# Radio-controlled tracked site carrier with turntable

## Who needs it, and why
Hire firms and steel and glass installers still drag heavy goods through buildings on dollies. They want a low, battery-electric carrier on tracks that one person steers by radio. Its turntable lets a long beam swing while the machine steers round a corner.

## What it must do
- Carry 2,200 kg on the turntable on level ground, and turn on the spot with it on dry concrete.
- Climb dry stairs and ramps of up to 40° with 500 kg, and hold there.
- Drive at 2.5 km/h or more on the level, fully laden.
- Run laden for 1.5 hours per charge at 20 °C, and recharge within 12 hours.
- Support long goods over at least 1,800 mm, with 1,000 kg resting equally on the two ends.
- Lock the swivelling load in line with the machine, firmly enough to drag the tracks sideways.

## Limits
- Pass a 1,000 mm doorway; at most 1,550 mm long when closed up.
- Bed at least 750 mm wide and at most 420 mm high.
- Clear 50 mm of rubble between the tracks.
- At most 700 kg unladen, for van tail lifts.

## Surroundings and safety
- Rain, mud and concrete dust, −10 to 40 °C.
- Charging lead with an IEC 60320 C13 connector, 110 or 230 V.
- Battery ventilation to EN 62485.
- Stop button on the machine. Brakes close on a stop, or on loss of power or radio.
- A dead machine can be freed without opening it.

## Business
- 60 machines a year.
- Middle price: cost matters, but a breakdown on site costs the customer more.
- Hire depots change tracks, batteries and electrics with hand tools and a hoist.

**Design reasoning**

## What the loads ask of each track

I budget 550 kg for the machine; the parts add up to about 612 kg, so I calculate with that. Laden, it weighs 2,812 kg, or 27.6 kN.

The sprocket has ten teeth at 80 mm pitch, so its pitch radius is 127 mm.

| Case | Working | Torque per track |
|---|---|---|
| Level, laden | 5% rolling resistance × 27.6 kN × 0.127 m / 2 | 90 N m |
| 40°, 500 kg | 10.9 kN × (0.64 + 0.04) × 0.127 m / 2 | 470 N m |
| Turn on the spot | 27.6 kN × 0.9 friction × about 0.147 m mean arm = 3.64 kN m; / 0.7 m track spacing × 0.127 m, plus 90 | 750 N m |

The turn sizes the drive. To ease it, the lower run lies flat for only 500 mm and rises 6 mm to sprocket and idler.

## Choices that set the layout

| Choice | Alternative | Why it loses |
|---|---|---|
| Bed over the tracks | Bed between them, lower | 1,000 − 2 × 180 mm of track leaves 640 mm, and 750 is asked |
| Motors lengthwise, right-angle gearboxes | Motors across the hull, in line with the sprockets | Motor, brake and encoder are 258 mm long; half the hull is 250 inside, before any gearbox |
| Ball-race turntable | Greased plates | At friction 0.15 and 0.33 m radius, 21.6 kN resists with 1.1 kN m; a beam would push the carrier about |
| AGM lead batteries | Lithium | It saves mass that the 700 kg limit doesn't need, at a higher price |

The bed's height is a stack. The tread's top is at 306 mm, the hull's sides end at 321, and 40 mm tubes and a 4 mm plate bring the deck to 365.

## Getting 1,000 N m through a narrow hull

Each track has a 1.7 kW motor on a 64:1 gearbox. At 92% efficiency, 17 N m of motor peak gives 1,000 N m, against 750 needed; 5.4 N m gives about 315 continuously. At 4,000 rpm the machine does 3 km/h.

At 1,000 N m, the 35 mm core under the 40 mm driveshaft's keyway sees 119 MPa of shear. The shaft runs in a 6208 bearing at the hull and a 6205 in a cup on the side plate. Two 10 mm dowels on a 112 mm circle take each gearbox's reaction, 8.9 kN each. A 10 mm doubler backs the 5 mm wall there.

The 23 N m brake holds 23 × 64 = 1,470 N m, three times what the 40° slope asks.

## Rollers that survive a crest

Seven rigid rollers a side are enough at walking pace; sprung bogies would add pivots that wear in mud. On a crest one roller a side may carry 13.8 kN, or 6.9 kN a bearing, against 12 kN static for a 3204. Sliding sideways there would add 12.4 kN of thrust on one bearing, an equivalent of about 15 kN even before the roller's tilt is counted. So the machine mustn't turn on a crest unless it gets larger bearings; whether the buyer can live with that ban is still to be asked. Each axle is held at both ends, by a keel rail and by the side plate.

The idler slides in a square socket, pushed by an M16 bolt behind a small cover. It comes back 35 mm to release the track. There is no recoil spring.

## A load that swings, then stays put

The ring is a bought trailer part with a 30 kN working load. A bearer crosses it, and the beam lies across the bearer. A drop bolt on the bearer's ear enters a hole in either foot plate, 394 mm from the centre. Dragging the tracks takes 3.64 kN m, so 9.3 kN at the bolt. Its 12 mm nose bends over 3.5 mm: 190 MPa, against a yield of about 750 for quenched and tempered 42CrMo4. The 6 mm plate sees 130 MPa on the hole, of 235.

## Long goods on a short machine

End bars on telescopic arms pull out 325 mm at each end, for 2,050 mm in all. With 1,000 kg on both bars, each 35 × 35 × 4 arm carries 2.45 kN at 348 mm from its guide's mouth: 205 MPa in S355. The arms keep 315 mm engaged, and 6 mm pins lock them.

## Balance on stairs

Without its turntable the machine weighs about 550 kg; its parts put its centre near the middle and about 190 mm up. On a 40° stair with 200 mm steps the nosings lie 200 / 0.643 = 311 mm apart. When one leaves the sprocket, 520 mm behind the middle, the next is at 209 mm, and the machine can tip back over it.

Take 500 kg of goods 300 mm high on the bed, with their centre 515 mm up. The joint centre is then (550 × 190 + 500 × 515) / 1,050 = 345 mm up, and its weight falls 345 × 0.839 = 289 mm downhill. So the goods' centre must lie at least (289 − 209) × 1,050 / 500 = 168 mm uphill of the middle. I set 350 mm, with which the machine tips at 47°. Higher goods need their own sum.

On the turntable the same goods would have to lie 265 mm uphill, and its pad is only 120 mm wide. For stairs it comes off.

## Pieces and processes for 60 a year

That volume pays for no dies or moulds, so the shapes suit laser, press brake, saw and lathe.

| Pieces | Material | Process, and what it asks |
|---|---|---|
| Hull belly, sides, side plates | S235, 4 to 5 mm | Laser and fold; precise holes come after folding or welding |
| Keel rails, doublers | S355, 22 and 10 mm | Saw or laser; seats and threads are cut in the welded hull |
| Line eyes | S355, 12 mm | Laser; welded under the hull's floor |
| Sprockets, idler discs | Wear steel 450 HB, 20 mm | Laser, then bore |
| Rollers; roller axles and driveshafts | C45; 42CrMo4 | Turn |
| Deck plate | S235, 4 mm | Laser and fold |
| Deck tubes, end bars, arms | S355 square tube | Saw and drill |
| Track guides | HDPE | Saw and rout |
| Bearer; foot plates | S355, 8 mm; S235, 6 mm | Laser; fold the bearer's ears |

Tracks, drives, bearings, ring, batteries and most of the electrics are bought; the small board that joins them is our own.

## Power, stopping and battery gas

Two 12 V, 200 Ah batteries feed a 250 A fuse, the stop button with its contactor, and two motor controllers. Rated power draws 3,400 W / 0.8 / 24 V = 177 A, through 50 mm² cable. Stop button, charger and the radio receiver's relays lie in one key line; opening it drops the contactor and closes the brakes. For recovery, pilot pins in the auxiliary socket feed a relay that opens both brakes from outside. The lead for it comes with each machine: 5 m of two-core 1 mm² cable with a 5 A fuse, a hold-to-run button, and clips for a lorry's 24 V or two car batteries in series. It carries 2.6 A.

At 1.6 A of gassing current, charging needs 28 × 0.05 × 12 cells × 1.6 A = 27 cm² of opening. Four filtered vents give 32 cm² in. Gas leaves right under the deck plate, through eight 22 mm holes at each end: 30 cm².

Cables stay inside the hull. The front lamps' leads and aerial coax pass the batteries in a steel duct.

## Building and opening it

The hull is welded first, then its seats are machined. Drives go in from above, shafts from outside. Rollers, idlers, side plates and tracks follow, then electrics, batteries and deck. For service, a hoist lifts the deck off, once the rear end bar is drawn out, three M10 bolts are removed and the deck has slid 25 mm forward to free its hooks.

## Check against the brief

| Target | Verdict |
|---|---|
| 2,200 kg on the turntable | To be tested. With the load in line, its weight passes through the ring's balls 64 mm outside the centre lines of the deck's rails, and the ring must bridge to them; the stresses in ring and deck are to be worked out first |
| Turn on the spot | Torque met on paper: 750 of 1,000 N m. That is 2.4 times the continuous rating, so how long the motors bear it is to be tested |
| 40° with 500 kg | To be tested: 470 N m is half above the continuous rating, so a long stair heats the motors. Grip needs friction 0.84; wet stairs may not give it. On stairs the turntable is off and the load lies 350 mm uphill of the middle, or the machine tips back |
| Hold on 40° | To be tested: the brakes are strong enough, but grip and balance are unproven. Dust or rain can take the grip, so a taut safety line from above holds the uphill end, by an eye under the hull's floor. It may have to hold 10.9 kN × 0.64 = 7 kN, which is 45 MPa of shear beside the eye's hole; eyes and welds are to be proof-loaded. At the first step the line bends over the nosing and needs a sleeve there |
| 2.5 km/h | Met: 3 |
| 1.5 h laden | To be tested: at 3 km/h the motors give about 1,280 W, which draws 67 A; about 128 usable Ah then last 1.9 h, less with many turns |
| Recharge in 12 h | To be tested: after a slow discharge, up to 160 Ah at 20 A is 8 h, plus the tail |
| 1,800 mm, 1,000 kg on the ends | Length met: 2,050. The turntable's pad stands 98 mm above the end bars, so the goods need packing on the bars, or the turntable comes off by its four bolts. Arms see 205 MPa; guide mouths to be proof-loaded |
| Lock in line | To be tested: bolt and hole are strong enough; bracket, welds and the foot plates' bolts are to be proof-loaded |
| Doorway, length | Met: 880 and 1,400 mm |
| Bed width, height | Met by the deck: 870 and 365 mm. A load on the turntable lies at 463, 43 over the limit. If the buyer wants 420 there too, ring, bearer and pad must become lower; the question is open |
| 50 mm rubble | Met: 55 under the keel rails and line eyes, 75 under the skids |
| 700 kg | Met by estimate: about 612, over my own 550 budget; to be weighed |
| Weather | To be tested: rain and dust at vents and gas outlets, mud in the tracks, running at −10 and 40 °C |
| Charging lead, ventilation | Lead met: C14 inlet. Openings not shown yet: 30 cm² at each end covers the 27 for 1.6 A, but that is EN 62485-2's 8 mA/Ah for stationary batteries. Part 3, for traction, goes by the charger's final current, which its maker must give; the flow past the deck's cross tubes is to be tested |
| Stops and brakes | To be tested, including loss of radio |
| Freeing a dead machine | To be tested, with the recovery lead |
| Depot service | Batteries and electrics: met, except the motors, whose drive fit in the gearboxes must be shown to come apart with hand tools. Tracks: to be tested, since their horns must lift 12 mm over the guide, with 14 mm free under the deck. Sprocket hubs are shrunk on and need heat |
| Price | Not costed; parts and labour are to be priced before release |

Three more weak spots stay open. One end bar alone is rated only 150 kg, because at only the budgeted 550 kg the machine would rock at 550 × 250 / 752 = 183 kg. A 1,000 kg beam laid down one end first puts about 500 kg on that bar, so two 1 t scissor jacks come with the machine, about 3 kg each. For loading and unloading, one stands on the floor under the middle of each end bar, 320 mm up, and a 50 mm channel on its head keeps it there. Both are wound up to the bars before the beam is laid down or lifted off. Once it rests on both bars, they are wound clear by turns, a little at a time. Whoever leaves them out can tip the machine, so the buyer has yet to say whether jacks will do or the end bars need legs of their own. Without a recoil spring, a stone between track and sprocket loads the idler directly; that load must be worked out, and a spring added if the idler's bearings, yoke or bolt can't bear it. And the batteries weigh 114 kg and lose range in the cold; what range the buyer needs at −10 °C isn't known.

The model that follows leaves out the jacks and the recovery lead, which are loose kit.

design.py (build123d, millimetres) builds the pieces and their assembly, and ends with product, the parts list, where each made piece names the folder of its shop programs. Its other words: bodies: what moves as one, the first standing still; joins: how the copies of a body hold; joints: a tree, each at 0 in the pose drawn; stops: copies that meet at the end of a range; couples: gears, screws, belts and cables; followers: pushed along until they touch; rolls: how it runs on the floor; cables: drawn only; order: each copy with the way it comes from, and how far; show: about six seconds of the product at work; along: threaded on before the wire is fixed; carries: the load of its use; yearly: how many are made in a year; spec: the ratings, loads, sizes and flows of such a product; drives: what moves each axis; tools: tool points with their payload. Part 1 of 4:

FILE: design.py
"""Radio-controlled tracked site carrier, 2,200 kg, with its turntable. +x is the rear, -y the left side."""

import math

from build123d import *


# Tracks and wheel centres
SIDES = (-1, 1)  # left, right
TRACK_Y, TRACK_W = 350, 180
AXLE_X, AXLE_Z = 520, 156  # sprocket at +x, idler at -x
PITCH, LINKS, TEETH = 80, 36, 10
PITCH_R = PITCH * TEETH / (2 * math.pi)
BAND_IN, BAND_OUT, TREAD_R = 121, 135, 150  # rubber carcass and tread, from the wheel centre
FLAT_X, END_RISE = 250, AXLE_Z - TREAD_R  # the lower run rises from the five middle rollers to the wheels, so that it scrubs less in a turn
RAMP = math.degrees(math.atan2(END_RISE, AXLE_X - FLAT_X))
LINK_D, LINK_GAP = 24, 23  # steel link, and the sprocket holes' width
ROOT_R = PITCH_R - LINK_D / 2
HORN_H, HORN_W = 18, 14
LUG_BASE, LUG_TOP, LUG_STAGGER = 54, 22, 6

# Hull
HULL_T, SIDE_T = 4, 5
HULL_HALF, FLOOR_Z, RIM_Z = 255, 80, 318
HULL_FRONT, HULL_REAR, CHINE = -650, 680, 43
WALL_Y, FLOOR_TOP, PANEL_IN = HULL_HALF - SIDE_T, FLOOR_Z + HULL_T, HULL_REAR - HULL_T
SIDE_TOP, SEAT_Z, SEAT_STRIP = 321, 319, 12  # the sides' edges carry the deck; the gasket lies 2 lower, on ledges and strips
WING_Y, WING_Z, WING_ROOT_Z = 335, 275, 237
LEDGE_W, LEDGE_T = 45, 5
SKID_L, SKID_W, SKID_T, SKID_X, SKID_Y = 200, 160, 5, 530, 168
DRAINS, DRAIN_D = (230, 600), 20
LINE_EYE, EYE_HOLE, EYE_EDGE = (100, 25, 12), 13, 13  # for a 1 t shackle and a safety line on slopes, 7 kN; no lower than the keel rails
EYE_XS, EYE_Y, EYE_Z = (HULL_FRONT + CHINE + 12, HULL_REAR - CHINE - 12), 30, 68  # beside the drains, and clear of the ground at the foot of a 40 degree slope
RAIL_L, RAIL_T, RAIL_H, RAIL_Z = 830, 22, 45, 55  # keel rail
SPOT_D, SPOT_DEPTH = 32, 2  # the roller axles' seats, milled in one plane in the welded hull
SPOT_Y = HULL_HALF + RAIL_T - SPOT_DEPTH
DOUBLER_X, DOUBLER_T = 312, 10
DRIVE_Y, HOUSING_Y = WALL_Y - DOUBLER_T, HULL_HALF
PARTITION_TOP = 245
DUCT_ENDS, DUCT_Z, DUCT_H, DUCT_T = (-575, 295), 248, 24, 2  # the front leads lie in it, under the right seat strip
VENT_XS, VENT_Z, VENT_D = (130, 240), 195, 40  # inlets, sheltered inside the track frames: 32 cm2, where the batteries on charge need 27 (EN 62485)
AERIAL_AT, AERIAL_STUD, AERIAL_ROOM = (85, 300), 12, 30  # in the front panel, under the end bar

# End panels: places as (y, z)
LAMP_Y, LAMP_Z, LAMP_L, LAMP_W, LAMP_SCREWS = 225, 190, 92, 30, 78
LAMP_POCKET, LAMP_DEPTH = (40, 100), 12  # the front lamps lie behind the panel's face, where a stair's nosing can't reach them
STOP_Z, STOP_OPENING, STOP_TRAVEL = 189, (78, 86), 8
POCKET, POCKET_DEPTH, POCKET_WALL, POCKET_T, STOP_SCREW = (90, 90), 20, 2, 4, 24
POCKET_X, FRONT_IN = PANEL_IN - POCKET_DEPTH, HULL_FRONT + HULL_T
DISPLAY_Z, DISPLAY_D = 269, 52
BREAKERS = ((148, 283), (172, 283))
INLET_AT, INLET_CUT, INLET_SCREWS = (222, 284), (27.5, 20), 40  # IEC 60320 C14
SOCKET_AT, SOCKET_CUT, SOCKET_SCREWS = (-236, 272), (16, 27), 42
DATA_PLATE_AT, DATA_PLATE = (-143, 278), (100, 50, 2)
AERIAL_WINDOW, FLAT_AERIAL = (80, 30), (47, 17, 1)  # the rear aerial looks out through the data plate
APRON_ROOT, APRON_KNEE_Z = (215, 255), 292  # its slanted edges pass 8 over the tread when the idler is right out
APRON_BOLT_Z, APRON_BOLTS = 278, (-170, 0, 170)

# Track frames and side plates
PLATE_Y, PLATE_T, PLATE_HALF = 425, 5, 603  # outer face
PLATE_Z, CREASE_Z, PLATE_TOP, PLATE_LEAN = 58, 200, 245, 30
PLATE_CORNER, PLATE_TOP_HALF, PLATE_EDGE_Y = (60, 42), 535, 366
PLATE_IN = PLATE_Y - PLATE_T
COVER_X, COVER_Z, COVER, COVER_SCREWS = -165, 149, (268, 52, 2), 250
WINDOW = (226, 44)  # for a ratchet ring spanner
TOP_L, TOP_Y, TOP_T, TOP_Z = 760, 392, 8, PLATE_TOP - PLATE_T  # frame top
TOP_SCREWS, TOP_SCREW_Y = (-350, -120, 120, 350), 378
BULKHEADS, BULKHEAD_T = (-312, 62, 312), 8
GUIDE_L, GUIDE_W, GUIDE_H, GUIDE_RAMP, GUIDE_SCREWS = 740, 20, 30, 55, (-270, 0, 270)
GUIDE_SEAT, GUIDE_SLEEVE, GUIDE_HOLE, GUIDE_POCKET = 10, 10, 10.2, 13  # steel sleeves take the screws' preload
GUIDE_FLOAT = 2  # each way in the outer holes, which are slots: the plastic grows and shrinks on the steel

# Rollers
ROLLERS, ROLLER_PITCH = 7, 125
ROLLER_D, ROLLER_L, WAIST_D, WAIST_L, ROLLER_BORE = 86, 120, 40, 60, 30
ROLLER_Z = TREAD_R - BAND_IN + ROLLER_D / 2
ROLLER_XS = [ROLLER_PITCH * (k - ROLLERS // 2) for k in range(ROLLERS)]
ROLLER_PLACES = [(x, ROLLER_Z + max(abs(x) - FLAT_X, 0) * math.tan(math.radians(RAMP))) for x in ROLLER_XS]
B3204, B3205 = (20, 47, 20.6), (25, 52, 20.6)  # bore, outside, width; on a crest one roller a side carries all, 6.9 kN a bearing
BALL_ROWS, ROW_BALL = (-4.5, 4.5), 7  # in both, from the middle
B6205, B6208 = (25, 52, 15), (40, 80, 18)
SEAT_FIT, SHAFT_FIT, SHRINK_FIT, SLIP_FIT = 0.02, 0.01, 0.04, 0.03  # housing tight, shaft tight, hub shrunk on, shaft free
STUD_L, AXLE_AF = 20, 27
AXLE_HEX = TRACK_Y - ROLLER_L / 2 - SPOT_Y
AXLE_L = PLATE_IN - SPOT_Y  # to the shoulder, against which the bolt clamps the side plate
AXLE_SPIGOT, SPIGOT_PLAY = (14, 4.5), 0.15  # stands in the side plate: 7 kN on a crest are 125 MPa on the hole
AXLE_END = AXLE_L + AXLE_SPIGOT[1]
STUD_RELIEF = (13, 4)
ROLLER_TUBE, IDLER_TUBE = (26, 21), (32, 26)  # collar stock: outside, bore
END_FLOAT = 0.5  # the outer rings turn under the load and are pressed in; the inner rings slide on their axle, so that no bolt loads the balls
ROLLER_COLLAR = PLATE_IN - TRACK_Y - ROLLER_L / 2 - END_FLOAT
TAP_DEPTH, TAP_DRILLED = 24, 30  # blind threads in shaft ends

# Idlers and tensioners
DISC_T, IDLER_HUB_D, IDLER_HUB_L, IDLER_SHOULDER_D, IDLER_BORE = 20, 70, 56, 80, 36
IDLER_WINDOWS = (6, 46, 75)  # count, diameter, radius
FORK_GAP, FORK_T, FORK_H, FORK_L = 68, 12, 56, 122
IDLER_COLLAR = (FORK_GAP - IDLER_HUB_L - END_FLOAT) / 2
BRIDGE_T, BRIDGE_W, BRIDGE_H = 12, 108, 68
BLOCK, BLOCK_L, BLOCK_CHAMFER, BLOCK_LEAD = 49, 160, 4, 2  # 0.5 a side in the socket; the chamfers clear its corners up to R7
BRIDGE_X = -AXLE_X + FORK_L
BLOCK_END = BRIDGE_X + BRIDGE_T + BLOCK_L
SLEEVE, SLEEVE_WALL, SLEEVE_R, SLEEVE_L = 60, 5, 7.5, 165  # idler socket, of tube whose seam is scarfed inside
NUT_PLATE_X, NUT_PLATE_T = -185, 20
TENSION_BOLT, TENSION_PITCH, SLACKEN = 100, 2, 35  # a stretched track takes the idler 20 further out

# Track drives
SPROCKET_TIP, SEAT_R, FLANK = 139, 13, 38
HUB_Y, HUB_L, HUB_D, HUB_FLANGE_D, HUB_FLANGE_T, HUB_PCD, HUB_BOLTS = 298, 80, 66, 120, 18, 94, 6
HUB_FACE, HUB_PILOT = TRACK_Y - DISC_T / 2 - HUB_Y, HUB_D - 0.1
SHAFT_Y, SHAFT_D, COLLAR_D, COLLAR_Y, JOURNAL_Y = 70, 40, 50, 284, 384
SEAT_Y, SHAFT_END = COLLAR_Y - B6208[2] - 2, JOURNAL_Y + B6205[2]
CLIP_T, CLIP_SLOT, CLIP_GROOVE = 1.75, 1.85, 37.5  # DIN 471 40
RING_T, RING_SLOT, RING_GROOVE = 2.5, 2.65, 83.5  # DIN 472 80
KEY_W, KEY_H, KEY_SHAFT, KEY_HUB = 12, 8, 5, 3.3  # DIN 6885
INNER_KEY, OUTER_KEY = (155, 160), (338, 70)  # middle in y, length
HOUSING_D, HOUSING_T, BOSS_D, HOUSING_L, SPIGOT_D, SPIGOT_L = 130, 12, 96, 41.5, 92, 18.5
HOUSING_PCD, HOUSING_BOLTS, SEAL = 112, 8, (50, 72, 8)
HOUSING_SEAT = COLLAR_Y - HOUSING_Y
DOWEL_D, DOWEL_L, DOWEL_LEAD = 10, 30, 2  # ISO 8734; two place each gearbox and take its reaction, 8.9 kN each at peak torque
CUP_D, CUP_L, CUP_SEAT, CUP_RELIEF = 65, PLATE_IN - JOURNAL_Y, B6205[2] + 1.5, (45, 18)  # its bearing floats
CUP_SPIGOT = (18, 4.5)  # stands in the side plate
RETAINER, SHIM = (50, 12), 1  # the shim is chosen to suit the hull's plates
RATIO, MOTOR_X, MOTOR_Y, MOTOR_RISE = 64, 430, 130, 25
MOTOR_L, MOTOR_D, MOTOR_FLANGE, MOTOR_BOLT, MOTOR_PILOT = 190, 144, 150, 62, 110
MOTOR_Z, MOTOR_POSTS, MOTOR_POST_X, MOTOR_POST_Z = AXLE_Z + MOTOR_RISE, (-30, 0, 30), -155, 88
BRAKE_L, BRAKE_PCD, ENCODER_L, ENCODER_SCREW = 48.4, 112, 20, 36
OUTPUT_END = SHAFT_Y - 2  # inner end of the gearbox's hollow shaft

# Deck and extensions
DECK_Z, DECK_T, DECK_HALF_L, DECK_HALF_W, SKIRT = 365, 4, 654, 435, 45
NOTCHES, NOTCH_PITCH, NOTCH_W, NOTCH_H = 7, 180, 62, 17
TUBE, TUBE_WALL, TUBE_R = 40, 3, 5
TUBE_Z = SIDE_TOP + TUBE / 2
BAR_X, DECK_RAIL_Y, END_TUBE_X, CROSS_TUBES = 655, 242, 630, (-330, 0, 330)
OUTLET_D, OUTLET_Z, OUTLET_PITCH, OUTLETS = 22, 345, 50, 8  # the batteries' gas leaves under the deck plate, through the end tubes and the open end bars: 30 cm2 at each end
WEEP_D, WEEP_Y = 8, 300  # drain the end tubes outside the hull
HOOK_X, HOOK_Z, HOOK_T, HOOK_Y, DECK_SLIDE = 590, 299, 10, 237, 25
BAR, BAR_WALL, BAR_HOLE, BAR_HOLE_Y = 45, 3, 28, 405
CHANNEL_W, CHANNEL_H, ARM_Y = 60, SKIRT - DECK_T, 372  # leaves 29 behind the skirt for a strap's hook
CHANNEL_R = 8  # inside its bends
SADDLE_T, SADDLE_H, SADDLE_RISE, SADDLE_BACK = 10, 10, 4, 3  # under each mouth of a channel: its depth, how far it cups the corners, and room for its weld
ARM, ARM_WALL, ARM_R, ARM_L, ARM_Z, EXTEND = 35, 4, 6, 640, 342, 325
ARM_SETTINGS = (0, 125, EXTEND)  # no pin hole lies near the guide's mouth when the arm is right out
GLIDE_D, GLIDE_H, GLIDE_STEM, GLIDE_XS = 16, 7, 8, (-625, -337)  # keep the arms from racking; from the end bar
LOCK_X, LOCK_Z, LOCK_HOLE, ARM_HOLE, RING_REACH, LOCK_RING = 540, 332, 6.2, 7.5, 14, (11, 1.5)
STOP_SCREW_X, STOP_SCREW_Y, STOP_SCREW_D, ARM_STOP = 597, ARM_Y + ARM / 2 + 5, 5, (20, 6, 16)  # a lug on each arm meets a set screw in the deck
GASKET_T, GASKET_W, GASKET_X, GASKET_Y = 3, 10, 638, WALL_Y - SEAT_STRIP / 2  # squeezed by a third when the deck lies on the sides

# Turntable
TURN = -17
RING_R, RING_BASE_R, RING_BORE_R, RING_WALL_R, RING_H, RING_FLANGE = 350, 355, 280, 318, 65, 8
RING_TOP, FOOT_Z = DECK_Z + RING_H, DECK_Z + RING_FLANGE
FOOT_HALF, FOOT_T, FOOT_BOLT_X, FOOT_BOLT_Y, FOOT_CORNER = 225, 6, 175, 412, 20
RING_BOLT_R, RING_BOLT_ANGLES = 335, (-37.5, 0, 37.5)
FOOT_SPACER = (30, 6)
BEARER_T, BEARER_R, BEARER_W, EAR_X = 8, 18, 270, 355
EAR_SHOULDER, EAR_APEX, EAR_HOLE_Z, EAR_HOLE = 38, 108, 60, (40, 22)
BEARER_BOLTS = [(s * x, y) for s in SIDES for x, y in ((300, -105), (318, 0), (300, 105))]
RIB_L, RIB_H, RIB_T, RIB_Y = 530, 55, 10, 60
PAD = (600, 120, 25)
INDEX_R, INDEX_HOLE = 394, 12.5  # a hole in each foot plate, for the load to lie along the machine
INDEX_D, INDEX_PLAY, INDEX_NOSE, INDEX_ROOT, INDEX_TRAVEL = 25, 0.1, (12, 11), 1.5, 12  # solid drop bolt at the far ear
LOCK_BLOCK, INDEX_GAP = (50, 55), 2  # guides the bolt right down to the foot plate
BRACKET_T, BRACKET_W, BRACKET_H = 12, (80, 160), 89  # width at the block and on the ear
DETENT_D, DETENT_L, DETENT_BALL, DETENT_STROKE, DETENT_Z = 10, 23, 6, 2, 31  # its ball keeps the bolt up or down, and its body ends the travel
INDEX_NECK, INDEX_GROOVE, DETENT_GAP = 21, (7, 1), 0.3  # the grooves' circle and depth
INDEX_TOP, INDEX_STUD, INDEX_RELIEF, INDEX_KNOB = LOCK_BLOCK[1] + 2, (8, 11), (6, 2.5), (32, 29, 14.5)  # DIN 319 knob: ball, height, thread depth
NIPPLE_TURN = 20  # round the ring from +x; the nipple is DIN 71412 A
GREASE_NIPPLE_D = 8  # thread, major diameter
GREASE_NIPPLE_DEEP = 5.5  # length of the thread
GREASE_NIPPLE_AF = 9  # hexagon, across flats
GREASE_NIPPLE_BODY = 3  # height of the hexagon
GREASE_NIPPLE_ANGLE = 0  # the head's lean from the thread's axis
GREASE_NIPPLE_Z = 3  # height at which the head's axis leaves the thread's
GREASE_NIPPLE_OUT = 0  # along the head's axis to its foot
GREASE_NIPPLE_HEAD = 6.5  # diameter of the head's bead, which the coupler grips

# Batteries and electrics
BATTERY, BATTERY_X, BATTERY_Y, BATTERY_POST = (522, 238, 218), -309, 122, (209, 70)
BAY_Y = -7  # the pair's middle: the left battery slides under its seat strip, and the right one drops straight in, 4 clear of strip and duct
BATTERY_TOP = FLOOR_TOP + BATTERY[2]
CHOCK, CHOCK_L, CHOCK_X = 25, 400, 275  # battery stops, from the batteries' middle
CLAMP_L, CLAMP_W, CLAMP_H, CLAMP_T, ROD_L = 580, 64, 16, 3, 230
HEAT_X, HEAT_PLATE, HEAT_SCREWS = 75, (170, 460, 10), (120, 436)
CONTROL_Y, CONTROL_SCREWS, CONTROL_Z = 115, (110, 164), FLOOR_TOP + HEAT_PLATE[2]
PHASE_POST, PLUS_POST, MINUS_POST, SIGNAL_PLUG = (-55, 96), (10, 79), (50, 71), (-23, 58, 81)  # on a controller
BUSBAR, BUSBAR_TAP, POWER_CABLE = (20, 252, 3), 12, 13
FUSE_X, FUSE_Z, FUSE_POSTS, FUSE_STUDS, FUSE_POST_H, FUSE_T = 95, 290, 70, 110, 28, 1.5
STOP_POSTS, STOP_POST_X, STOP_POST_Z = (-36, -12, 12, 36), -43, 43
EARTH_X, EARTH_Z = 578, 262  # masked from the paint
SHELF_X, SHELF_Z, SHELF, SHELF_LIP, SHELF_SCREWS = 455, 262, (210, 470, 4), 24, (120, 450)
SHELF_TOP, SHELF_LEDGE = SHELF_Z + SHELF[2], (160, 35, 10)
CHARGER_AT, CHARGER, CHARGER_SCREWS = (488, 106), (120, 190, 48), (90, 206)
RECEIVER_AT, RECEIVER, RECEIVER_SCREWS = (518, -90), (56, 100, 34), (0, 114)
TILT_AT, TILT, TILT_SCREWS = (482, -183), (40, 40, 20), (0, 54)
ALARM_AT, ALARM_SCREWS = (390, 10), (0, 56)
RELAY_Z, RELAY, RELAY_SCREWS = 216, (42, 28, 36), (54, 0)  # brake release, on the partition
COMB_X, COMB, COMB_SCREWS, COMB_TAP = 420, (100, 32, 12), 48, (14, 17)
BOARD_AT, BOARD, BOARD_SCREWS, BOARD_PROPS, STANDOFF = (412, -110), (130, 90, 1.6), (120, 80), (0, 50), 8
HEADERS = {  # on the board
    "front left lamp": (-44, 35), "left controller": (-18, 35), "right controller": (8, 35), "front right lamp": (28, 35), "alarm": (44, 35),
    "rear left lamp": (-44, -35), "inclinometer": (-27, -35), "receiver": (-9, -35), "display": (9, -35), "stop": (27, -35), "rear right lamp": (44, -35),
    "supply": (54, -14), "charger": (54, 14),
}

UP, DOWN = (Align.CENTER, Align.CENTER, Align.MIN), (Align.CENTER, Align.CENTER, Align.MAX)
CLEAR = {5: 5.5, 6: 6.6, 8: 9, 10: 11, 12: 13}  # clearance holes
COARSE = {3: 0.5, 4: 0.7, 5: 0.8, 6: 1, 8: 1.25, 10: 1.5, 12: 1.75, 16: 2}
STUD_HOLE = 8.5  # passes an M6 weld stud's flange


def grid(spacing, centre=(0, 0)):
    """The corners of a rectangle; a spacing of 0 gives a pair."""
    return sorted({(centre[0] + i * spacing[0] / 2, centre[1] + j * spacing[1] / 2) for i in SIDES for j in SIDES})


def circle_of(d, count):
    return [(d / 2 * math.cos(2 * math.pi * k / count), d / 2 * math.sin(2 * math.pi * k / count)) for k in range(count)]


def outline(points, plane=Plane.XZ):
    with BuildSketch(plane) as sketch:
        with BuildLine():
            Polyline(*points, close=True)
        make_face()
    return sketch.sketch


def folded(corners, t, radius, plane):
    """Section of a folded sheet: corners run anticlockwise along its outside."""
    outer = [Vector(corner) for corner in corners]
    lefts = [Vector(a.Y - b.Y, b.X - a.X).normalized() for a, b in zip(outer, outer[1:])]
    inner = [p + (a + b) * t / (1 + a.dot(b)) for p, a, b in zip(outer, lefts[:1] + lefts, lefts + lefts[-1:])]
    with BuildSketch(plane) as sketch:
        Polygon(*outer, *inner[::-1], align=None)
        for points, r in ((outer, radius + t), (inner, radius)):
            fillet([vertices().sort_by_distance(p)[0] for p in points[1:-1]], r)
    return sketch.sketch


def square_tube(w, h, wall, radius, plane):
    with BuildSketch(plane) as sketch:
        RectangleRounded(w, h, radius)
        RectangleRounded(w - 2 * wall, h - 2 * wall, radius - wall, mode=Mode.SUBTRACT)
    return sketch.sketch


def rims(part, *places):
    """The circular edges about z at each (diameter, z)."""
    circles = part.edges().filter_by(GeomType.CIRCLE)
    return [e for e in circles for d, z in places if abs(2 * e.radius - d) < 0.005 and (e.arc_center - Vector(0, 0, z)).length < 0.005]


def tapped_end(d, z, way):
    """Half section of a blind tapped hole with its lead-in and drill point, from the face at z."""
    core = (d - COARSE[d]) / 2
    steps = [(0, 0), (d / 2 + 0.5, 0), (d / 2, 0.5), (d / 2, TAP_DEPTH), (core, TAP_DEPTH), (core, TAP_DRILLED), (0, TAP_DRILLED + core * math.tan(math.radians(20)))]
    return outline([(r, z + way * depth) for r, depth in steps])


# ---------------------------------------------------------------- hull

BELLY_LINE = [(HULL_FRONT, RIM_Z), (HULL_FRONT, FLOOR_Z + CHINE), (HULL_FRONT + CHINE, FLOOR_Z), (HULL_REAR - CHINE, FLOOR_Z), (HULL_REAR, FLOOR_Z + CHINE), (HULL_REAR, RIM_Z)]
LAMP_PLACES = [(s * LAMP_Y, LAMP_Z) for s in SIDES]
LAMP_HOLES = [p for at in LAMP_PLACES for p in grid((0, LAMP_SCREWS), at)]
FLOOR_HOLES = grid(HEAT_SCREWS, (HEAT_X, 0))
PANEL_HOLES = grid((INLET_SCREWS, 0), INLET_AT) + grid((0, SOCKET_SCREWS), SOCKET_AT)


def lamp_holes():
    with BuildSketch() as holes:
        Circle(12 / 2)  # takes the lamp's rubber boss
        with GridLocations(0, LAMP_SCREWS, 1, 2):
            Circle(4 / 2)
    return holes.sketch


def make_hull_belly():
    """Floor and both end panels, folded from one sheet."""
    rear, front = Plane.YZ.offset(PANEL_IN), Plane.YZ.offset(HULL_FRONT)
    with BuildPart() as belly:
        extrude(folded(BELLY_LINE, HULL_T, HULL_T, Plane.XZ), amount=HULL_HALF, both=True)
        for s in SIDES:
            wing = [(s * HULL_HALF, WING_ROOT_Z), (s * WING_Y, WING_Z), (s * WING_Y, RIM_Z), (s * HULL_HALF, RIM_Z)]
            extrude(outline(wing, rear), amount=HULL_T, dir=(1, 0, 0))
        with BuildSketch(rear):
            with Locations((0, STOP_Z)):
                RectangleRounded(*STOP_OPENING, 4)
            with Locations((0, DISPLAY_Z)):
                Circle(DISPLAY_D / 2 + 0.25)
            with Locations(*BREAKERS):
                Circle(5.2)
            with Locations(INLET_AT):
                RectangleRounded(*INLET_CUT, 1.5)
            with Locations(SOCKET_AT):
                RectangleRounded(*SOCKET_CUT, 1.5)
            with Locations(*PANEL_HOLES):
                Circle(3 / 2)
            with Locations(DATA_PLATE_AT):
                RectangleRounded(*AERIAL_WINDOW, 4)
            with Locations(*LAMP_PLACES):
                add(lamp_holes())
        with BuildSketch(front):
            with Locations(*[(y, APRON_BOLT_Z) for y in APRON_BOLTS]):
                Circle(CLEAR[12] / 2)
            with Locations(AERIAL_AT):
                Circle(AERIAL_STUD / 2 + 0.25)
            with Locations(*LAMP_PLACES):
                RectangleRounded(*[size - 2 * POCKET_WALL for size in LAMP_POCKET], 2)
        with BuildSketch(Plane.XY.offset(FLOOR_Z)):
            with Locations(*[(x, 0) for x in DRAINS]):
                Circle(DRAIN_D / 2)
            with Locations(*FLOOR_HOLES):
                Circle(CLEAR[6] / 2)
        extrude(amount=HULL_T, mode=Mode.SUBTRACT)
    return belly.part


CHINE_IN = CHINE - HULL_T * (1 - math.tan(math.radians(22.5)))
PARTITION_X = BATTERY_X + CHOCK_X + CHOCK / 2
HOUSING_HOLES, DOWEL_HOLES = circle_of(HOUSING_PCD, 2 * HOUSING_BOLTS)[1::2], circle_of(HOUSING_PCD, 2)
STRIP_ENDS = (FRONT_IN + LEDGE_W, PANEL_IN - LEDGE_W)
RELAY_HOLES = grid(RELAY_SCREWS, (0, RELAY_Z))


def drive_holes():
    with BuildSketch() as holes:
        Circle(SPIGOT_D / 2 + 0.5)
        with Locations(*HOUSING_HOLES):
            Circle(CLEAR[8] / 2)
        with Locations(*DOWEL_HOLES):
            Circle(DOWEL_D / 2)
    return holes.sketch


def make_hull_side_left():
    """Stands in the belly, with its inner face on z = 0; nothing overhangs the track."""
    step = END_TUBE_X + TUBE / 2  # the rear end bar passes over the edge
    with BuildPart() as side:
        with BuildSketch():
            Polygon((FRONT_IN + CHINE_IN, FLOOR_TOP), (PANEL_IN - CHINE_IN, FLOOR_TOP), (PANEL_IN, FLOOR_TOP + CHINE_IN), (PANEL_IN, SEAT_Z),
                    (step, SEAT_Z), (step, SIDE_TOP), (FRONT_IN, SIDE_TOP), (FRONT_IN, FLOOR_TOP + CHINE_IN), align=None)
            fillet(vertices().filter_by_position(Axis.Y, 0, FLOOR_Z + 2 * CHINE), HULL_T + 2)
            with Locations((AXLE_X, AXLE_Z)):
                add(drive_holes(), mode=Mode.SUBTRACT)
            with Locations(*[(x, VENT_Z) for x in VENT_XS]):
                Circle(VENT_D / 2, mode=Mode.SUBTRACT)
        extrude(amount=SIDE_T)
    return side.part


def make_hull_side_right():
    with BuildPart() as side:
        add(make_hull_side_left())
        mirror(about=Plane.XY, mode=Mode.REPLACE)
    return side.part


def make_drive_doubler():
    """Lies inside the hull's side, and leads the driveshaft's overhung load into floor and rear panel; its origin is the shaft's axis."""
    front, rear, half = DOUBLER_X - AXLE_X, PANEL_IN - AXLE_X, AXLE_Z - FLOOR_TOP
    with BuildPart() as doubler:
        with BuildSketch():
            with Locations((front, 0)):
                Rectangle(rear - front, 2 * half, align=(Align.MIN, Align.CENTER))
            chamfer(vertices().group_by(Axis.X)[-1], CHINE_IN)
            fillet(vertices(), HULL_T + 2)
            add(drive_holes(), mode=Mode.SUBTRACT)
        extrude(amount=DOUBLER_T)
    return doubler.part


def make_hull_partition():
    """Props the sides against the tracks' load, behind the batteries."""
    with BuildPart() as partition:
        with BuildSketch():
            with Locations((0, FLOOR_TOP)):
                Rectangle(2 * WALL_Y, PARTITION_TOP - FLOOR_TOP, align=(Align.CENTER, Align.MIN))
            chamfer(vertices().group_by(Axis.Y)[0], 8)
        extrude(amount=HULL_T)
        with Locations(*RELAY_HOLES):
            Hole(4 / 2)
    return partition.part


DUCT_LINE = [(-SEAT_STRIP, DUCT_H), (-SEAT_STRIP, 0), (0, 0)]


def make_cable_duct():
    """A gutter on the right side's inner face, open at the top; it also keeps the battery off the leads."""
    with BuildPart() as duct:
        extrude(folded(DUCT_LINE, DUCT_T, DUCT_T, Plane.YZ), amount=(DUCT_ENDS[1] - DUCT_ENDS[0]) / 2, both=True)
    return duct.part


def make_seat_strip():
    """Carries the gasket, inside the side's top edge."""
    with BuildPart() as strip:
        Box(STRIP_ENDS[1] - STRIP_ENDS[0], SEAT_STRIP, LEDGE_T, align=DOWN)
    return strip.part


def make_hull_ledge():
    with BuildPart() as ledge:
        Box(LEDGE_W, 2 * WALL_Y, LEDGE_T, align=DOWN)
    return ledge.part


def make_skid():
    with BuildPart() as skid:
        with BuildSketch():
            RectangleRounded(SKID_L, SKID_W, 10)
        extrude(amount=SKID_T)
    return skid.part


def make_line_eye():
    """Hangs under the hull's floor, welded only behind the shackle; its origin lies on the hole's axis, and +x points out of the machine."""
    with BuildPart() as eye:
        with BuildSketch(Plane.XZ):
            with Locations((EYE_EDGE, FLOOR_Z - EYE_Z)):
                Rectangle(*LINE_EYE[:2], align=(Align.MAX, Align.MAX))
            fillet(vertices().group_by(Axis.Y)[0], 12)
            Circle(EYE_HOLE / 2, mode=Mode.SUBTRACT)
        extrude(amount=LINE_EYE[2] / 2, both=True)
    return eye.part


def make_keel_rail():
    """Takes the roller axles' studs; +y is outboard."""
    with BuildPart() as rail:
        with Locations((0, 0, RAIL_Z + RAIL_H / 2 - ROLLER_Z)):
            Box(RAIL_L, RAIL_T, RAIL_H)
        with Locations(*[Pos(x, RAIL_T / 2, z - ROLLER_Z) * Rot(-90, 0, 0) for x, z in ROLLER_PLACES]):
            CounterBoreHole(16 / 2, SPOT_D / 2, SPOT_DEPTH)
    return rail.part


def frame_web():
    """Outline of the webs that carry the frame top, about the idler socket's axis; +x is outboard."""
    inner, outer, top, low = HULL_HALF - TRACK_Y, TOP_Y - TRACK_Y, TOP_Z - TOP_T - AXLE_Z, RAIL_Z + RAIL_H - AXLE_Z
    with BuildSketch() as web:
        Polygon((inner, low), (outer, low), (outer, top), (inner, top), align=None)
        chamfer(web.vertices().group_by(Axis.X)[0], 8)  # clear the welds of top and rail
        fillet(web.vertices().group_by(Axis.X)[-1].sort_by(Axis.Y)[0], 10)
    return web.sketch


def make_bulkhead():
    with BuildPart() as bulkhead:
        extrude(frame_web(), amount=BULKHEAD_T)
        with BuildSketch():
            with Locations((0, 0.2)):  # the socket lies on the hole's lower edge
                RectangleRounded(SLEEVE + 0.4, SLEEVE + 0.4, SLEEVE_R)
        extrude(amount=BULKHEAD_T, mode=Mode.SUBTRACT)
    return bulkhead.part


def make_nut_plate():
    with BuildPart() as plate:
        extrude(frame_web(), amount=NUT_PLATE_T)
        Hole(16 / 2)
    return plate.part


def make_idler_socket():
    with BuildPart() as socket:
        extrude(square_tube(SLEEVE, SLEEVE, SLEEVE_WALL, SLEEVE_R, Plane.YZ), amount=SLEEVE_L)
    return socket.part


def make_frame_top():
    """Its origin lies over the track's middle; +y is outboard."""
    with BuildPart() as top:
        with BuildSketch():
            with Locations((0, (TOP_Y + HULL_HALF) / 2 - TRACK_Y)):
                Rectangle(TOP_L, TOP_Y - HULL_HALF)
            fillet(vertices().group_by(Axis.Y)[-1], 8)
        extrude(amount=TOP_T)
        with Locations(*[(x, TOP_SCREW_Y - TRACK_Y) for x in TOP_SCREWS]):
            Hole(8 / 2)
        with Locations(*[(x, 0) for x in GUIDE_SCREWS]):
            Hole(6 / 2)
    return top.part


def make_battery_stop():
    with BuildPart() as stop:
        Box(CHOCK, CHOCK_L, CHOCK, align=UP)
        Hole(8 / 2)
    return stop.part


LEDGE_HOLES = grid((SHELF_SCREWS[0], 0), (0, SHELF_SCREWS[1] / 2 - WALL_Y + SHELF_LEDGE[1] / 2))


def make_shelf_ledge():
    with BuildPart() as ledge:
        Box(*SHELF_LEDGE, align=DOWN)
        with Locations(*LEDGE_HOLES):
            Hole(6 / 2)
    return ledge.part


def make_stop_pocket():
    """Sinks the stop button so far that it stands inside the end bar, yet 6 proud of the panel when pressed."""
    with BuildPart() as pocket:
        extrude(square_tube(*POCKET, POCKET_WALL, 4, Plane.YZ), amount=POCKET_DEPTH)
    return pocket.part


def make_stop_plate():
    with BuildPart() as plate:
        with BuildSketch():
            RectangleRounded(POCKET[0] + 10, POCKET[1] + 10, 6)
        extrude(amount=POCKET_T)
        Hole(14 / 2)
        with GridLocations(0, 2 * STOP_SCREW, 1, 2):
            Hole(CLEAR[5] / 2)
    return plate.part


def make_lamp_pocket():
    with BuildPart() as pocket:
        extrude(square_tube(*LAMP_POCKET, POCKET_WALL, 4, Plane.YZ), amount=LAMP_DEPTH)
    return pocket.part


def make_lamp_plate():
    with BuildPart() as plate:
        with BuildSketch():
            RectangleRounded(LAMP_POCKET[0] + 6, LAMP_POCKET[1] + 6, 6)
            add(lamp_holes(), mode=Mode.SUBTRACT)
        extrude(amount=POCKET_T)
    return plate.part


def make_data_plate():
    with BuildPart() as plate:
        with BuildSketch():
            RectangleRounded(*DATA_PLATE[:2], 3)
        extrude(amount=DATA_PLATE[2])
    return plate.part


# ---------------------------------------------------------------- side plates

LEAN_Y = PLATE_Y - (PLATE_TOP - CREASE_Z) * math.tan(math.radians(PLATE_LEAN))
PLATE_LINE = [(PLATE_Y, PLATE_Z), (PLATE_Y, CREASE_Z), (LEAN_Y, PLATE_TOP), (PLATE_EDGE_Y, PLATE_TOP)]
COVER_HOLES = grid((COVER_SCREWS, 0), (COVER_X, COVER_Z))


def make_side_plate_right():
    lean = Plane(origin=(0, PLATE_Y, CREASE_Z), x_dir=(1, 0, 0), z_dir=(0, -math.cos(math.radians(PLATE_LEAN)), -math.sin(math.radians(PLATE_LEAN))))
    slope = math.hypot(PLATE_Y - LEAN_Y, PLATE_TOP - CREASE_Z)
    start, end = (2 * PLATE_T * math.tan(math.radians(bend / 2)) for bend in (PLATE_LEAN, 90 - PLATE_LEAN))  # where the bends run out
    with BuildPart() as plate:
        extrude(folded(PLATE_LINE, PLATE_T, PLATE_T, Plane.YZ), amount=PLATE_HALF, both=True)
        for s in SIDES:
            upper = [(PLATE_HALF, start), (PLATE_TOP_HALF, slope - end), (PLATE_TOP_HALF, 2 * slope), (PLATE_HALF, 2 * slope)]
            extrude(outline([(s * x, v) for x, v in upper], lean), amount=slope, both=True, mode=Mode.SUBTRACT)
            lower = [(PLATE_HALF - PLATE_CORNER[0], PLATE_Z), (PLATE_HALF, PLATE_Z), (PLATE_HALF, PLATE_Z + PLATE_CORNER[1])]
            extrude(outline([(s * x, z) for x, z in lower], Plane.XZ.offset(-PLATE_Y)), amount=PLATE_T, both=True, mode=Mode.SUBTRACT)
        with BuildSketch(Plane.XZ.offset(-PLATE_Y)):
            with Locations(*ROLLER_PLACES):
                Circle(AXLE_SPIGOT[0] / 2)
            with Locations((AXLE_X, AXLE_Z)):
                Circle(CUP_SPIGOT[0] / 2)
            with Locations((COVER_X, COVER_Z)):
                RectangleRounded(*WINDOW, 6)
            with Locations(*COVER_HOLES):
                Circle(5 / 2)
        with BuildSketch(Plane.XY.offset(TOP_Z)):
            with Locations(*[(x, TOP_SCREW_Y) for x in TOP_SCREWS]):
                Circle(CLEAR[8] / 2)
        extrude(amount=PLATE_T, mode=Mode.SUBTRACT)
    return plate.part


def make_side_plate_left():
    with BuildPart() as plate:
        add(make_side_plate_right())
        mirror(about=Plane.XZ, mode=Mode.REPLACE)
    return plate.part


def make_tensioner_cover():
    with BuildPart() as cover:
        with BuildSketch():
            RectangleRounded(*COVER[:2], 6)
        extrude(amount=COVER[2])
        with GridLocations(COVER_SCREWS, 0, 2, 1):
            Hole(CLEAR[5] / 2)
    return cover.part


def make_track_guide():
    """Carries the top run by its links after 1.3 of sag, with the horns 8 over the side plate's screws; to change a track they lift 11 over it."""
    half = [(GUIDE_L / 2, 0), (GUIDE_L / 2 - GUIDE_H * math.tan(math.radians(GUIDE_RAMP)), GUIDE_H)]
    with BuildPart() as guide:
        extrude(outline(half + [(-x, z) for x, z in half[::-1]]), amount=GUIDE_W / 2, both=True)
        with Locations((GUIDE_SCREWS[1], 0, GUIDE_H)):
            CounterBoreHole(GUIDE_HOLE / 2, GUIDE_POCKET / 2, GUIDE_H - GUIDE_SEAT)
        for width, floor in ((GUIDE_POCKET, GUIDE_SEAT), (GUIDE_HOLE, 0)):
            with BuildSketch(Plane.XY.offset(floor)):
                with Locations(*[(x, 0) for x in GUIDE_SCREWS[::2]]):
                    SlotCenterToCenter(2 * GUIDE_FLOAT, width)
            extrude(amount=GUIDE_H, mode=Mode.SUBTRACT)
    return guide.part


# ---------------------------------------------------------------- rollers and idlers

def make_roller():
    seat, end, waist = B3204[1] - SEAT_FIT, ROLLER_L / 2, WAIST_L / 2
    half = [(WAIST_D / 2, waist), (ROLLER_D / 2, waist), (ROLLER_D / 2, end), (seat / 2, end), (seat / 2, end - B3204[2]), (ROLLER_BORE / 2, end - B3204[2])]
    with BuildPart() as roller:
        revolve(outline(half + [(r, -z) for r, z in half[::-1]]), Axis.Z)
        chamfer(rims(roller, *[(ROLLER_D, s * z) for s in SIDES for z in (end, waist)]), 2)
        chamfer(rims(roller, (seat, end), (seat, -end)), 0.5)
    return roller.part


def make_roller_axle():
    """Turned from hexagon bar; the M16 stud goes into the keel rail, and the spigot into the side plate."""
    seat, spigot = B3204[0] - SLIP_FIT, AXLE_SPIGOT[0] - SPIGOT_PLAY
    with BuildPart() as axle:
        with BuildSketch():
            RegularPolygon(AXLE_AF / 2, 6, major_radius=False)
        extrude(amount=AXLE_HEX)
        revolve(outline([(0, -STUD_L), (8, -STUD_L), (8, -STUD_RELIEF[1]), (STUD_RELIEF[0] / 2, -STUD_RELIEF[1]), (STUD_RELIEF[0] / 2, AXLE_HEX),
                         (seat / 2, AXLE_HEX), (seat / 2, AXLE_L), (spigot / 2, AXLE_L), (spigot / 2, AXLE_END), (0, AXLE_END)]), Axis.Z)
        chamfer(rims(axle, (16, -STUD_L)), 1.5)
        chamfer(rims(axle, (seat, AXLE_L), (spigot, AXLE_END)), 0.5)
        revolve(tapped_end(10, AXLE_END, -1), Axis.Z, mode=Mode.SUBTRACT)
    return axle.part


def spacer(tube, length):
    with BuildPart() as sleeve:
        Cylinder(tube[0] / 2, length, align=UP)
        Hole(tube[1] / 2)
        chamfer(rims(sleeve, (tube[0], 0), (tube[0], length)), 0.5)
    return sleeve.part


def make_roller_collar():
    return spacer(ROLLER_TUBE, ROLLER_COLLAR)


def make_idler_collar():
    return spacer(IDLER_TUBE, IDLER_COLLAR)


def make_idler_disc():
    count, d, radius = IDLER_WINDOWS
    with BuildPart() as disc:
        Cylinder(ROOT_R, DISC_T, align=UP)
        Hole(IDLER_HUB_D / 2)
        chamfer(rims(disc, (IDLER_HUB_D, 0), (IDLER_HUB_D, DISC_T)), 1)
        with PolarLocations(radius, count):
            Hole(d / 2)
    return disc.part


IDLER_PRESS, IDLER_LEAD = IDLER_HUB_D + 0.1, IDLER_HUB_D - 1


def make_idler_hub():
    """The disc's press fit closes the bearing seats, so they are bored to size with the disc on."""
    seat, end, disc = B3205[1] - SEAT_FIT, IDLER_HUB_L / 2, DISC_T / 2
    inside = [(seat / 2, end), (seat / 2, end - B3205[2]), (IDLER_BORE / 2, end - B3205[2])]
    outside = [(IDLER_SHOULDER_D / 2, -end), (IDLER_SHOULDER_D / 2, -disc), (IDLER_PRESS / 2, -disc), (IDLER_PRESS / 2, disc), (IDLER_LEAD / 2, disc + 2), (IDLER_LEAD / 2, end)]
    with BuildPart() as hub:
        revolve(outline(outside + inside + [(r, -z) for r, z in inside[::-1]]), Axis.Z)
        chamfer(rims(hub, (IDLER_SHOULDER_D, -end), (IDLER_LEAD, end)), 1)
        chamfer(rims(hub, (seat, end), (seat, -end)), 0.5)
    return hub.part


def make_idler_axle():
    """The bolts clamp the yoke's arms on its ends."""
    with BuildPart() as axle:
        Cylinder((B3205[0] - SLIP_FIT) / 2, FORK_GAP)
        chamfer(axle.edges().filter_by(GeomType.CIRCLE), 1)
        for s in SIDES:
            revolve(tapped_end(12, s * FORK_GAP / 2, -s), Axis.Z, mode=Mode.SUBTRACT)
    return axle.part


def make_yoke_arm():
    with BuildPart() as arm:
        with BuildSketch():
            Circle(FORK_H / 2)
            Rectangle(FORK_L, FORK_H, align=(Align.MIN, Align.CENTER))
        extrude(amount=FORK_T)
        Hole(CLEAR[12] / 2)
    return arm.part


def make_yoke_bridge():
    with BuildPart() as bridge:
        with BuildSketch():
            RectangleRounded(BRIDGE_W, BRIDGE_H, 5)
        extrude(amount=BRIDGE_T)
    return bridge.part


def make_tensioner_block():
    with BuildPart() as block:
        Box(BLOCK_L, BLOCK, BLOCK, align=(Align.MIN, Align.CENTER, Align.CENTER))
        chamfer(block.edges().group_by(Axis.X)[-1], BLOCK_LEAD)
        with BuildSketch(Plane.YZ):
            Rectangle(BLOCK, BLOCK)
            chamfer(vertices(), BLOCK_CHAMFER)
        extrude(amount=BLOCK_L, mode=Mode.INTERSECT)
    return block.part


# ---------------------------------------------------------------- track drives

def make_sprocket():
    """A seat for a link lies on +x; the teeth enter the holes between the links."""
    centre, flank = ROOT_R + SEAT_R, math.radians(FLANK)
    foot = (centre - SEAT_R * math.sin(flank), SEAT_R * math.cos(flank))
    mouth = (SPROCKET_TIP + 2, foot[1] + (SPROCKET_TIP + 2 - foot[0]) * math.tan(flank))
    with BuildSketch() as gap:
        with BuildLine():
            ThreePointArc(foot, (ROOT_R, 0), (foot[0], -foot[1]))
            Polyline(foot, mouth, (mouth[0], -mouth[1]), (foot[0], -foot[1]))
        make_face()
    with BuildPart() as sprocket:
        with BuildSketch():
            Circle(SPROCKET_TIP)
            with PolarLocations(0, TEETH):
                add(gap.sketch, mode=Mode.SUBTRACT)
            fillet(vertices().filter_by(lambda v: math.hypot(v.X, v.Y) > SPROCKET_TIP - 0.1), 8)
            with PolarLocations(87, TEETH // 2, 180 / TEETH):
                Circle(17, mode=Mode.SUBTRACT)  # lets mud through
        extrude(amount=DISC_T)
        Hole(HUB_D / 2)
        chamfer(rims(sprocket, (HUB_D, 0), (HUB_D, DISC_T)), 1)
        with PolarLocations(HUB_PCD / 2, HUB_BOLTS):
            Hole(CLEAR[12] / 2)
    return sprocket.part


def make_sprocket_hub():
    pilot, back = HUB_PILOT, HUB_FACE - HUB_FLANGE_T
    with BuildPart() as hub:
        revolve(outline([(SHAFT_D / 2, 0), (HUB_D / 2, 0), (HUB_D / 2, back), (HUB_FLANGE_D / 2, back), (HUB_FLANGE_D / 2, HUB_FACE),
                         (pilot / 2, HUB_FACE), (pilot / 2, HUB_L), (SHAFT_D / 2, HUB_L)]), Axis.Z)
        chamfer(rims(hub, (HUB_D, 0), (pilot, HUB_L), (SHAFT_D, 0), (SHAFT_D, HUB_L), (HUB_FLANGE_D, back), (HUB_FLANGE_D, HUB_FACE)), 1)
        Box(SHAFT_D / 2 + KEY_HUB, KEY_W, HUB_L, align=(Align.MIN, Align.CENTER, Align.MIN), mode=Mode.SUBTRACT)
        with PolarLocations(HUB_PCD / 2, HUB_BOLTS):
            Hole(12 / 2)
    return hub.part


SHAFT_STEPS = [  # diameter, and the y at which it ends
    (SHAFT_D - SLIP_FIT, SEAT_Y), (SHAFT_D + SHAFT_FIT, COLLAR_Y), (COLLAR_D, HUB_Y), (SHAFT_D + SHRINK_FIT, HUB_Y + HUB_L),
    (SHAFT_D - SLIP_FIT, JOURNAL_Y), (B6205[0] + SHAFT_FIT, SHAFT_END)]


def make_driveshaft():
    """z counts from the machine's middle, outboard."""
    points, start = [(0, SHAFT_Y)], SHAFT_Y
    for d, end in SHAFT_STEPS:
        points += [(d / 2, start), (d / 2, end)]
        start = end
    with BuildPart() as shaft:
        revolve(outline(points + [(0, SHAFT_END)]), Axis.Z)
        chamfer(rims(shaft, (SHAFT_D - SLIP_FIT, SHAFT_Y), (SHAFT_D - SLIP_FIT, JOURNAL_Y), (B6205[0] + SHAFT_FIT, SHAFT_END), (COLLAR_D, COLLAR_Y)), 1)
        with BuildSketch(Plane.XY.offset(HUB_Y + HUB_L)):
            Circle(COLLAR_D / 2)
            Circle(CLIP_GROOVE / 2, mode=Mode.SUBTRACT)
        extrude(amount=CLIP_SLOT, mode=Mode.SUBTRACT)
        with BuildSketch(Plane.YZ.offset(SHAFT_D / 2 - KEY_SHAFT)):
            for middle, length in (INNER_KEY, OUTER_KEY):
                with Locations((0, middle)):
                    SlotOverall(length, KEY_W, rotation=90)
        extrude(amount=KEY_H, mode=Mode.SUBTRACT)
        revolve(tapped_end(10, SHAFT_Y, 1), Axis.Z, mode=Mode.SUBTRACT)
    return shaft.part


def make_bearing_housing():
    """Its spigot passes through the hull's side and centres the gearbox."""
    spigot, seat, groove = SPIGOT_D - SLIP_FIT, B6208[1], HOUSING_SEAT - B6208[2]
    with BuildPart() as housing:
        revolve(outline([(seat / 2, -SPIGOT_L), (spigot / 2, -SPIGOT_L), (spigot / 2, 0), (HOUSING_D / 2, 0), (HOUSING_D / 2, HOUSING_T), (BOSS_D / 2, HOUSING_T),
                         (BOSS_D / 2, HOUSING_L), (SEAL[1] / 2, HOUSING_L), (SEAL[1] / 2, HOUSING_SEAT), (seat / 2, HOUSING_SEAT)]), Axis.Z)
        chamfer(rims(housing, (seat, -SPIGOT_L), (spigot, -SPIGOT_L), (HOUSING_D, HOUSING_T), (BOSS_D, HOUSING_L), (SEAL[1], HOUSING_L)), 1)
        with Locations((0, 0, groove)):
            Cylinder(RING_GROOVE / 2, RING_SLOT, align=DOWN, mode=Mode.SUBTRACT)
        with Locations(*HOUSING_HOLES):
            Hole(CLEAR[8] / 2)
    return housing.part

def make_bearing_cup():
    """Holds the driveshaft's outer bearing on the side plate."""
    spigot, top = CUP_SPIGOT[0] - SLIP_FIT, CUP_L + CUP_SPIGOT[1]
    with BuildPart() as cup:
        Cylinder(CUP_D / 2, CUP_L, align=UP)
        Cylinder(spigot / 2, top, align=UP)
        Cylinder(B6205[1] / 2, CUP_SEAT, align=UP, mode=Mode.SUBTRACT)
        Cylinder(CUP_RELIEF[0] / 2, CUP_RELIEF[1], align=UP, mode=Mode.SUBTRACT)
        Hole(12 / 2)
        chamfer(rims(cup, (CUP_D, 0), (CUP_D, CUP_L), (B6205[1], 0)), 1)
        chamfer(rims(cup, (spigot, top)), 0.5)
    return cup.part


def washer_plate(d, t):
    with BuildPart() as plate:
        Cylinder(d / 2, t, align=UP)
        Hole(CLEAR[10] / 2)
    return plate.part


def make_shaft_retainer():
    return washer_plate(*RETAINER)


# ---------------------------------------------------------------- deck

DECK_LINE = [(DECK_HALF_W, DECK_Z - SKIRT), (DECK_HALF_W, DECK_Z), (-DECK_HALF_W, DECK_Z), (-DECK_HALF_W, DECK_Z - SKIRT)]
RIVET_NUT_HOLE = 13
STOP_SCREW_PLACES, FOOT_BOLTS = grid((2 * STOP_SCREW_X, 2 * STOP_SCREW_Y)), grid((2 * FOOT_BOLT_X, 2 * FOOT_BOLT_Y))
INNER_OUTLETS = [OUTLET_PITCH * (k - (OUTLETS - 1) / 2) for k in range(OUTLETS)]
OUTER_OUTLETS = [y + math.copysign(OUTLET_PITCH / 2, y) for y in INNER_OUTLETS]  # staggered, so that no splash passes straight through
CROSS_OUTLETS = INNER_OUTLETS[2:-2]


def make_deck_plate():
    with BuildPart() as deck:
        extrude(folded(DECK_LINE, DECK_T, DECK_T, Plane.YZ), amount=DECK_HALF_L, both=True)
        with BuildSketch(Plane.XZ):  # notches for strap hooks
            with Locations((0, DECK_Z - SKIRT)), GridLocations(NOTCH_PITCH, 0, NOTCHES, 1):
                RectangleRounded(NOTCH_W, 2 * NOTCH_H, 8)
        extrude(amount=DECK_HALF_W, both=True, mode=Mode.SUBTRACT)
        with Locations(*STOP_SCREW_PLACES):
            Hole(STOP_SCREW_D / 2)
        with Locations(*FOOT_BOLTS):
            Hole(RIVET_NUT_HOLE / 2)
    return deck.part


def make_deck_apron():
    """Hangs from the deck's front edge and is bolted to the hull."""
    half = [APRON_ROOT, (WING_Y, APRON_KNEE_Z), (WING_Y, DECK_Z - DECK_T)]
    with BuildPart() as apron:
        with BuildSketch():
            add(outline(half + [(-y, z) for y, z in half[::-1]], Plane.XY))
            fillet(vertices().filter_by_position(Axis.Y, 0, APRON_KNEE_Z), 12)
        extrude(amount=DECK_T)
        with Locations(*[(y, APRON_BOLT_Z) for y in APRON_BOLTS]):
            Hole(12 / 2)
        with Locations(*[(y, OUTLET_Z) for y in OUTER_OUTLETS]):
            Hole(OUTLET_D / 2)
        with Locations((-AERIAL_AT[0], AERIAL_AT[1])):
            Hole(AERIAL_ROOM / 2)
    return apron.part


def make_deck_hook():
    """Hangs under the deck's rear corner; its toe slides under the hull's ledge."""
    heel, tip, toe = STRIP_ENDS[1] - 3, END_TUBE_X + TUBE / 2, SEAT_Z - LEDGE_T - 0.5
    with BuildPart() as hook:
        with BuildSketch():
            Polygon((HOOK_X, SIDE_TOP), (HOOK_X, toe), (HOOK_X + 15, HOOK_Z), (tip, HOOK_Z), (tip, toe - 3), (tip - 10, toe), (heel, toe), (heel, SIDE_TOP), align=None)
            fillet(vertices().filter_by_position(Axis.Y, 0, toe), 2)
        extrude(amount=HOOK_T)
    return hook.part


def deck_tube(length):
    with BuildPart() as tube:
        extrude(square_tube(TUBE, TUBE, TUBE_WALL, TUBE_R, Plane.YZ), amount=length / 2, both=True)
    return tube.part


def outlets(places, centre_z):
    """A row of holes in the wall of a tube that lies along x, with its axis at centre_z."""
    with BuildSketch(Plane.XZ) as row:
        with Locations(*[(x, OUTLET_Z - centre_z) for x in places]):
            Circle(OUTLET_D / 2)
    return row.sketch


DECK_RAIL_L, END_TUBE_L, CROSS_TUBE_L = 2 * END_TUBE_X - TUBE, 2 * ARM_Y - CHANNEL_W, 2 * DECK_RAIL_Y - TUBE


def make_deck_rail():
    return deck_tube(DECK_RAIL_L)


def make_deck_end_tube():
    """+y faces the deck's middle."""
    with BuildPart() as tube:
        add(deck_tube(END_TUBE_L))
        extrude(outlets(INNER_OUTLETS, TUBE_Z), amount=-TUBE, mode=Mode.SUBTRACT)
        extrude(outlets(OUTER_OUTLETS, TUBE_Z), amount=TUBE, mode=Mode.SUBTRACT)
        with GridLocations(2 * WEEP_Y, 0, 2, 1):
            Cylinder(WEEP_D / 2, TUBE, align=DOWN, mode=Mode.SUBTRACT)
    return tube.part


def make_deck_cross_tube():
    with BuildPart() as tube:
        add(deck_tube(CROSS_TUBE_L))
        extrude(outlets(CROSS_OUTLETS, TUBE_Z), amount=TUBE, both=True, mode=Mode.SUBTRACT)
    return tube.part


CHANNEL_LINE = [(-CHANNEL_W / 2, CHANNEL_H), (-CHANNEL_W / 2, 0), (CHANNEL_W / 2, 0), (CHANNEL_W / 2, CHANNEL_H)]
CHANNEL_Z, BAR_Z = DECK_Z - SKIRT, DECK_Z - BAR / 2


def guide_channel():
    with BuildPart() as channel:
        extrude(folded(CHANNEL_LINE, DECK_T, CHANNEL_R, Plane.YZ), amount=BAR_X, both=True)
    return channel.part


def make_guide_tube():
    """A channel that the deck plate closes, so that it has no seam inside; an extension arm slides in each end."""
    with BuildPart() as tube:
        add(guide_channel())
        with Locations(*[(s * LOCK_X, 0, LOCK_Z - CHANNEL_Z) for s in SIDES]):
            Cylinder(LOCK_HOLE / 2, CHANNEL_W, rotation=(90, 0, 0), mode=Mode.SUBTRACT)
    return tube.part


def make_guide_saddle():
    """Backs the channel's floor at its mouth, where the drawn-out arm bears; y counts from the channel's underside."""
    with BuildPart() as saddle:
        with BuildSketch():
            with Locations((0, -SADDLE_H)):
                Rectangle(CHANNEL_W, SADDLE_H + SADDLE_RISE, align=(Align.CENTER, Align.MIN))
            fillet(vertices().group_by(Axis.Y)[0], 5)
            RectangleRounded(CHANNEL_W, CHANNEL_H, CHANNEL_R + DECK_T, align=(Align.CENTER, Align.MIN), mode=Mode.SUBTRACT)
        extrude(amount=SADDLE_T)
    return saddle.part


def make_end_bar():
    """+y faces the deck."""
    with BuildPart() as bar:
        extrude(square_tube(BAR, BAR, BAR_WALL, TUBE_R, Plane.YZ), amount=DECK_HALF_W, both=True)
        extrude(outlets(OUTER_OUTLETS, BAR_Z), amount=-BAR, mode=Mode.SUBTRACT)
        with GridLocations(2 * BAR_HOLE_Y, 0, 2, 1):
            Hole(BAR_HOLE / 2)
    return bar.part


ARM_HOLES = [LOCK_X - BAR_X - out for out in ARM_SETTINGS]


def make_extension_arm():
    """x counts from the end bar."""
    with BuildPart() as arm:
        extrude(square_tube(ARM, ARM, ARM_WALL, ARM_R, Plane.YZ), amount=-ARM_L)
        with Locations(*[(x, 0, LOCK_Z - ARM_Z) for x in ARM_HOLES]):
            Cylinder(ARM_HOLE / 2, ARM, rotation=(90, 0, 0), mode=Mode.SUBTRACT)
        with Locations(*[(x, 0, 0) for x in GLIDE_XS]):
            Cylinder(GLIDE_STEM / 2, ARM, rotation=(90, 0, 0), mode=Mode.SUBTRACT)
    return arm.part


def make_arm_stop():
    with BuildPart() as stop:
        Box(*ARM_STOP)
    return stop.part


def rubber_strip(length, width, t):
    with BuildPart() as strip:
        with BuildSketch():
            RectangleRounded(length, width, 2)
        extrude(amount=t)
    return strip.part


# ---------------------------------------------------------------- turntable

RING_BOLTS = [(RING_BOLT_R * math.sin(math.radians(a)), RING_BOLT_R * math.cos(math.radians(a))) for a in RING_BOLT_ANGLES]
BEARER_LINE = [(-EAR_X, EAR_APEX), (-EAR_X, 0), (EAR_X, 0), (EAR_X, EAR_APEX)]


def make_foot_plate():
    """Lies on the ring's lower flange; its origin is the ring's axis."""
    with BuildPart() as plate:
        with BuildSketch():
            with Locations((0, DECK_HALF_W)):
                RectangleRounded(2 * FOOT_HALF, DECK_HALF_W, FOOT_CORNER, align=(Align.CENTER, Align.MAX))
            Circle(RING_WALL_R + 1, mode=Mode.SUBTRACT)
            fillet(vertices().group_by(Axis.Y)[0], 3)
        extrude(amount=FOOT_T)
        with Locations(*RING_BOLTS, *FOOT_BOLTS[1::2]):
            Hole(CLEAR[10] / 2)
        with Locations((0, INDEX_R)):
            Hole(INDEX_HOLE / 2)
    return plate.part


def make_foot_spacer():
    return washer_plate(*FOOT_SPACER)


def make_bearer():
    """Crosses the ring; the load's strap hooks into its ears."""
    with BuildPart() as bearer:
        extrude(folded(BEARER_LINE, BEARER_T, BEARER_R, Plane.XZ), amount=BEARER_W / 2, both=True)
        with BuildSketch(Plane.YZ):
            Polygon((-BEARER_W / 2, 0), (BEARER_W / 2, 0), (BEARER_W / 2, EAR_SHOULDER), (0, EAR_APEX), (-BEARER_W / 2, EAR_SHOULDER), align=None)
            fillet(vertices().sort_by(Axis.Y)[-1], 35)
            fillet(vertices().group_by(Axis.Y)[1], 12)
            with Locations((0, EAR_HOLE_Z)):
                SlotOverall(*EAR_HOLE, mode=Mode.SUBTRACT)
        extrude(amount=EAR_X, both=True, mode=Mode.INTERSECT)
        with Locations(*BEARER_BOLTS):
            Hole(CLEAR[10] / 2)
    return bearer.part


def make_bearer_rib():
    with BuildPart() as rib:
        with BuildSketch():
            Rectangle(RIB_L, RIB_H, align=(Align.CENTER, Align.MAX))
            chamfer(vertices().group_by(Axis.Y)[0], 20)
        extrude(amount=RIB_T)
    return rib.part


def make_bearer_pad():
    return rubber_strip(*PAD)
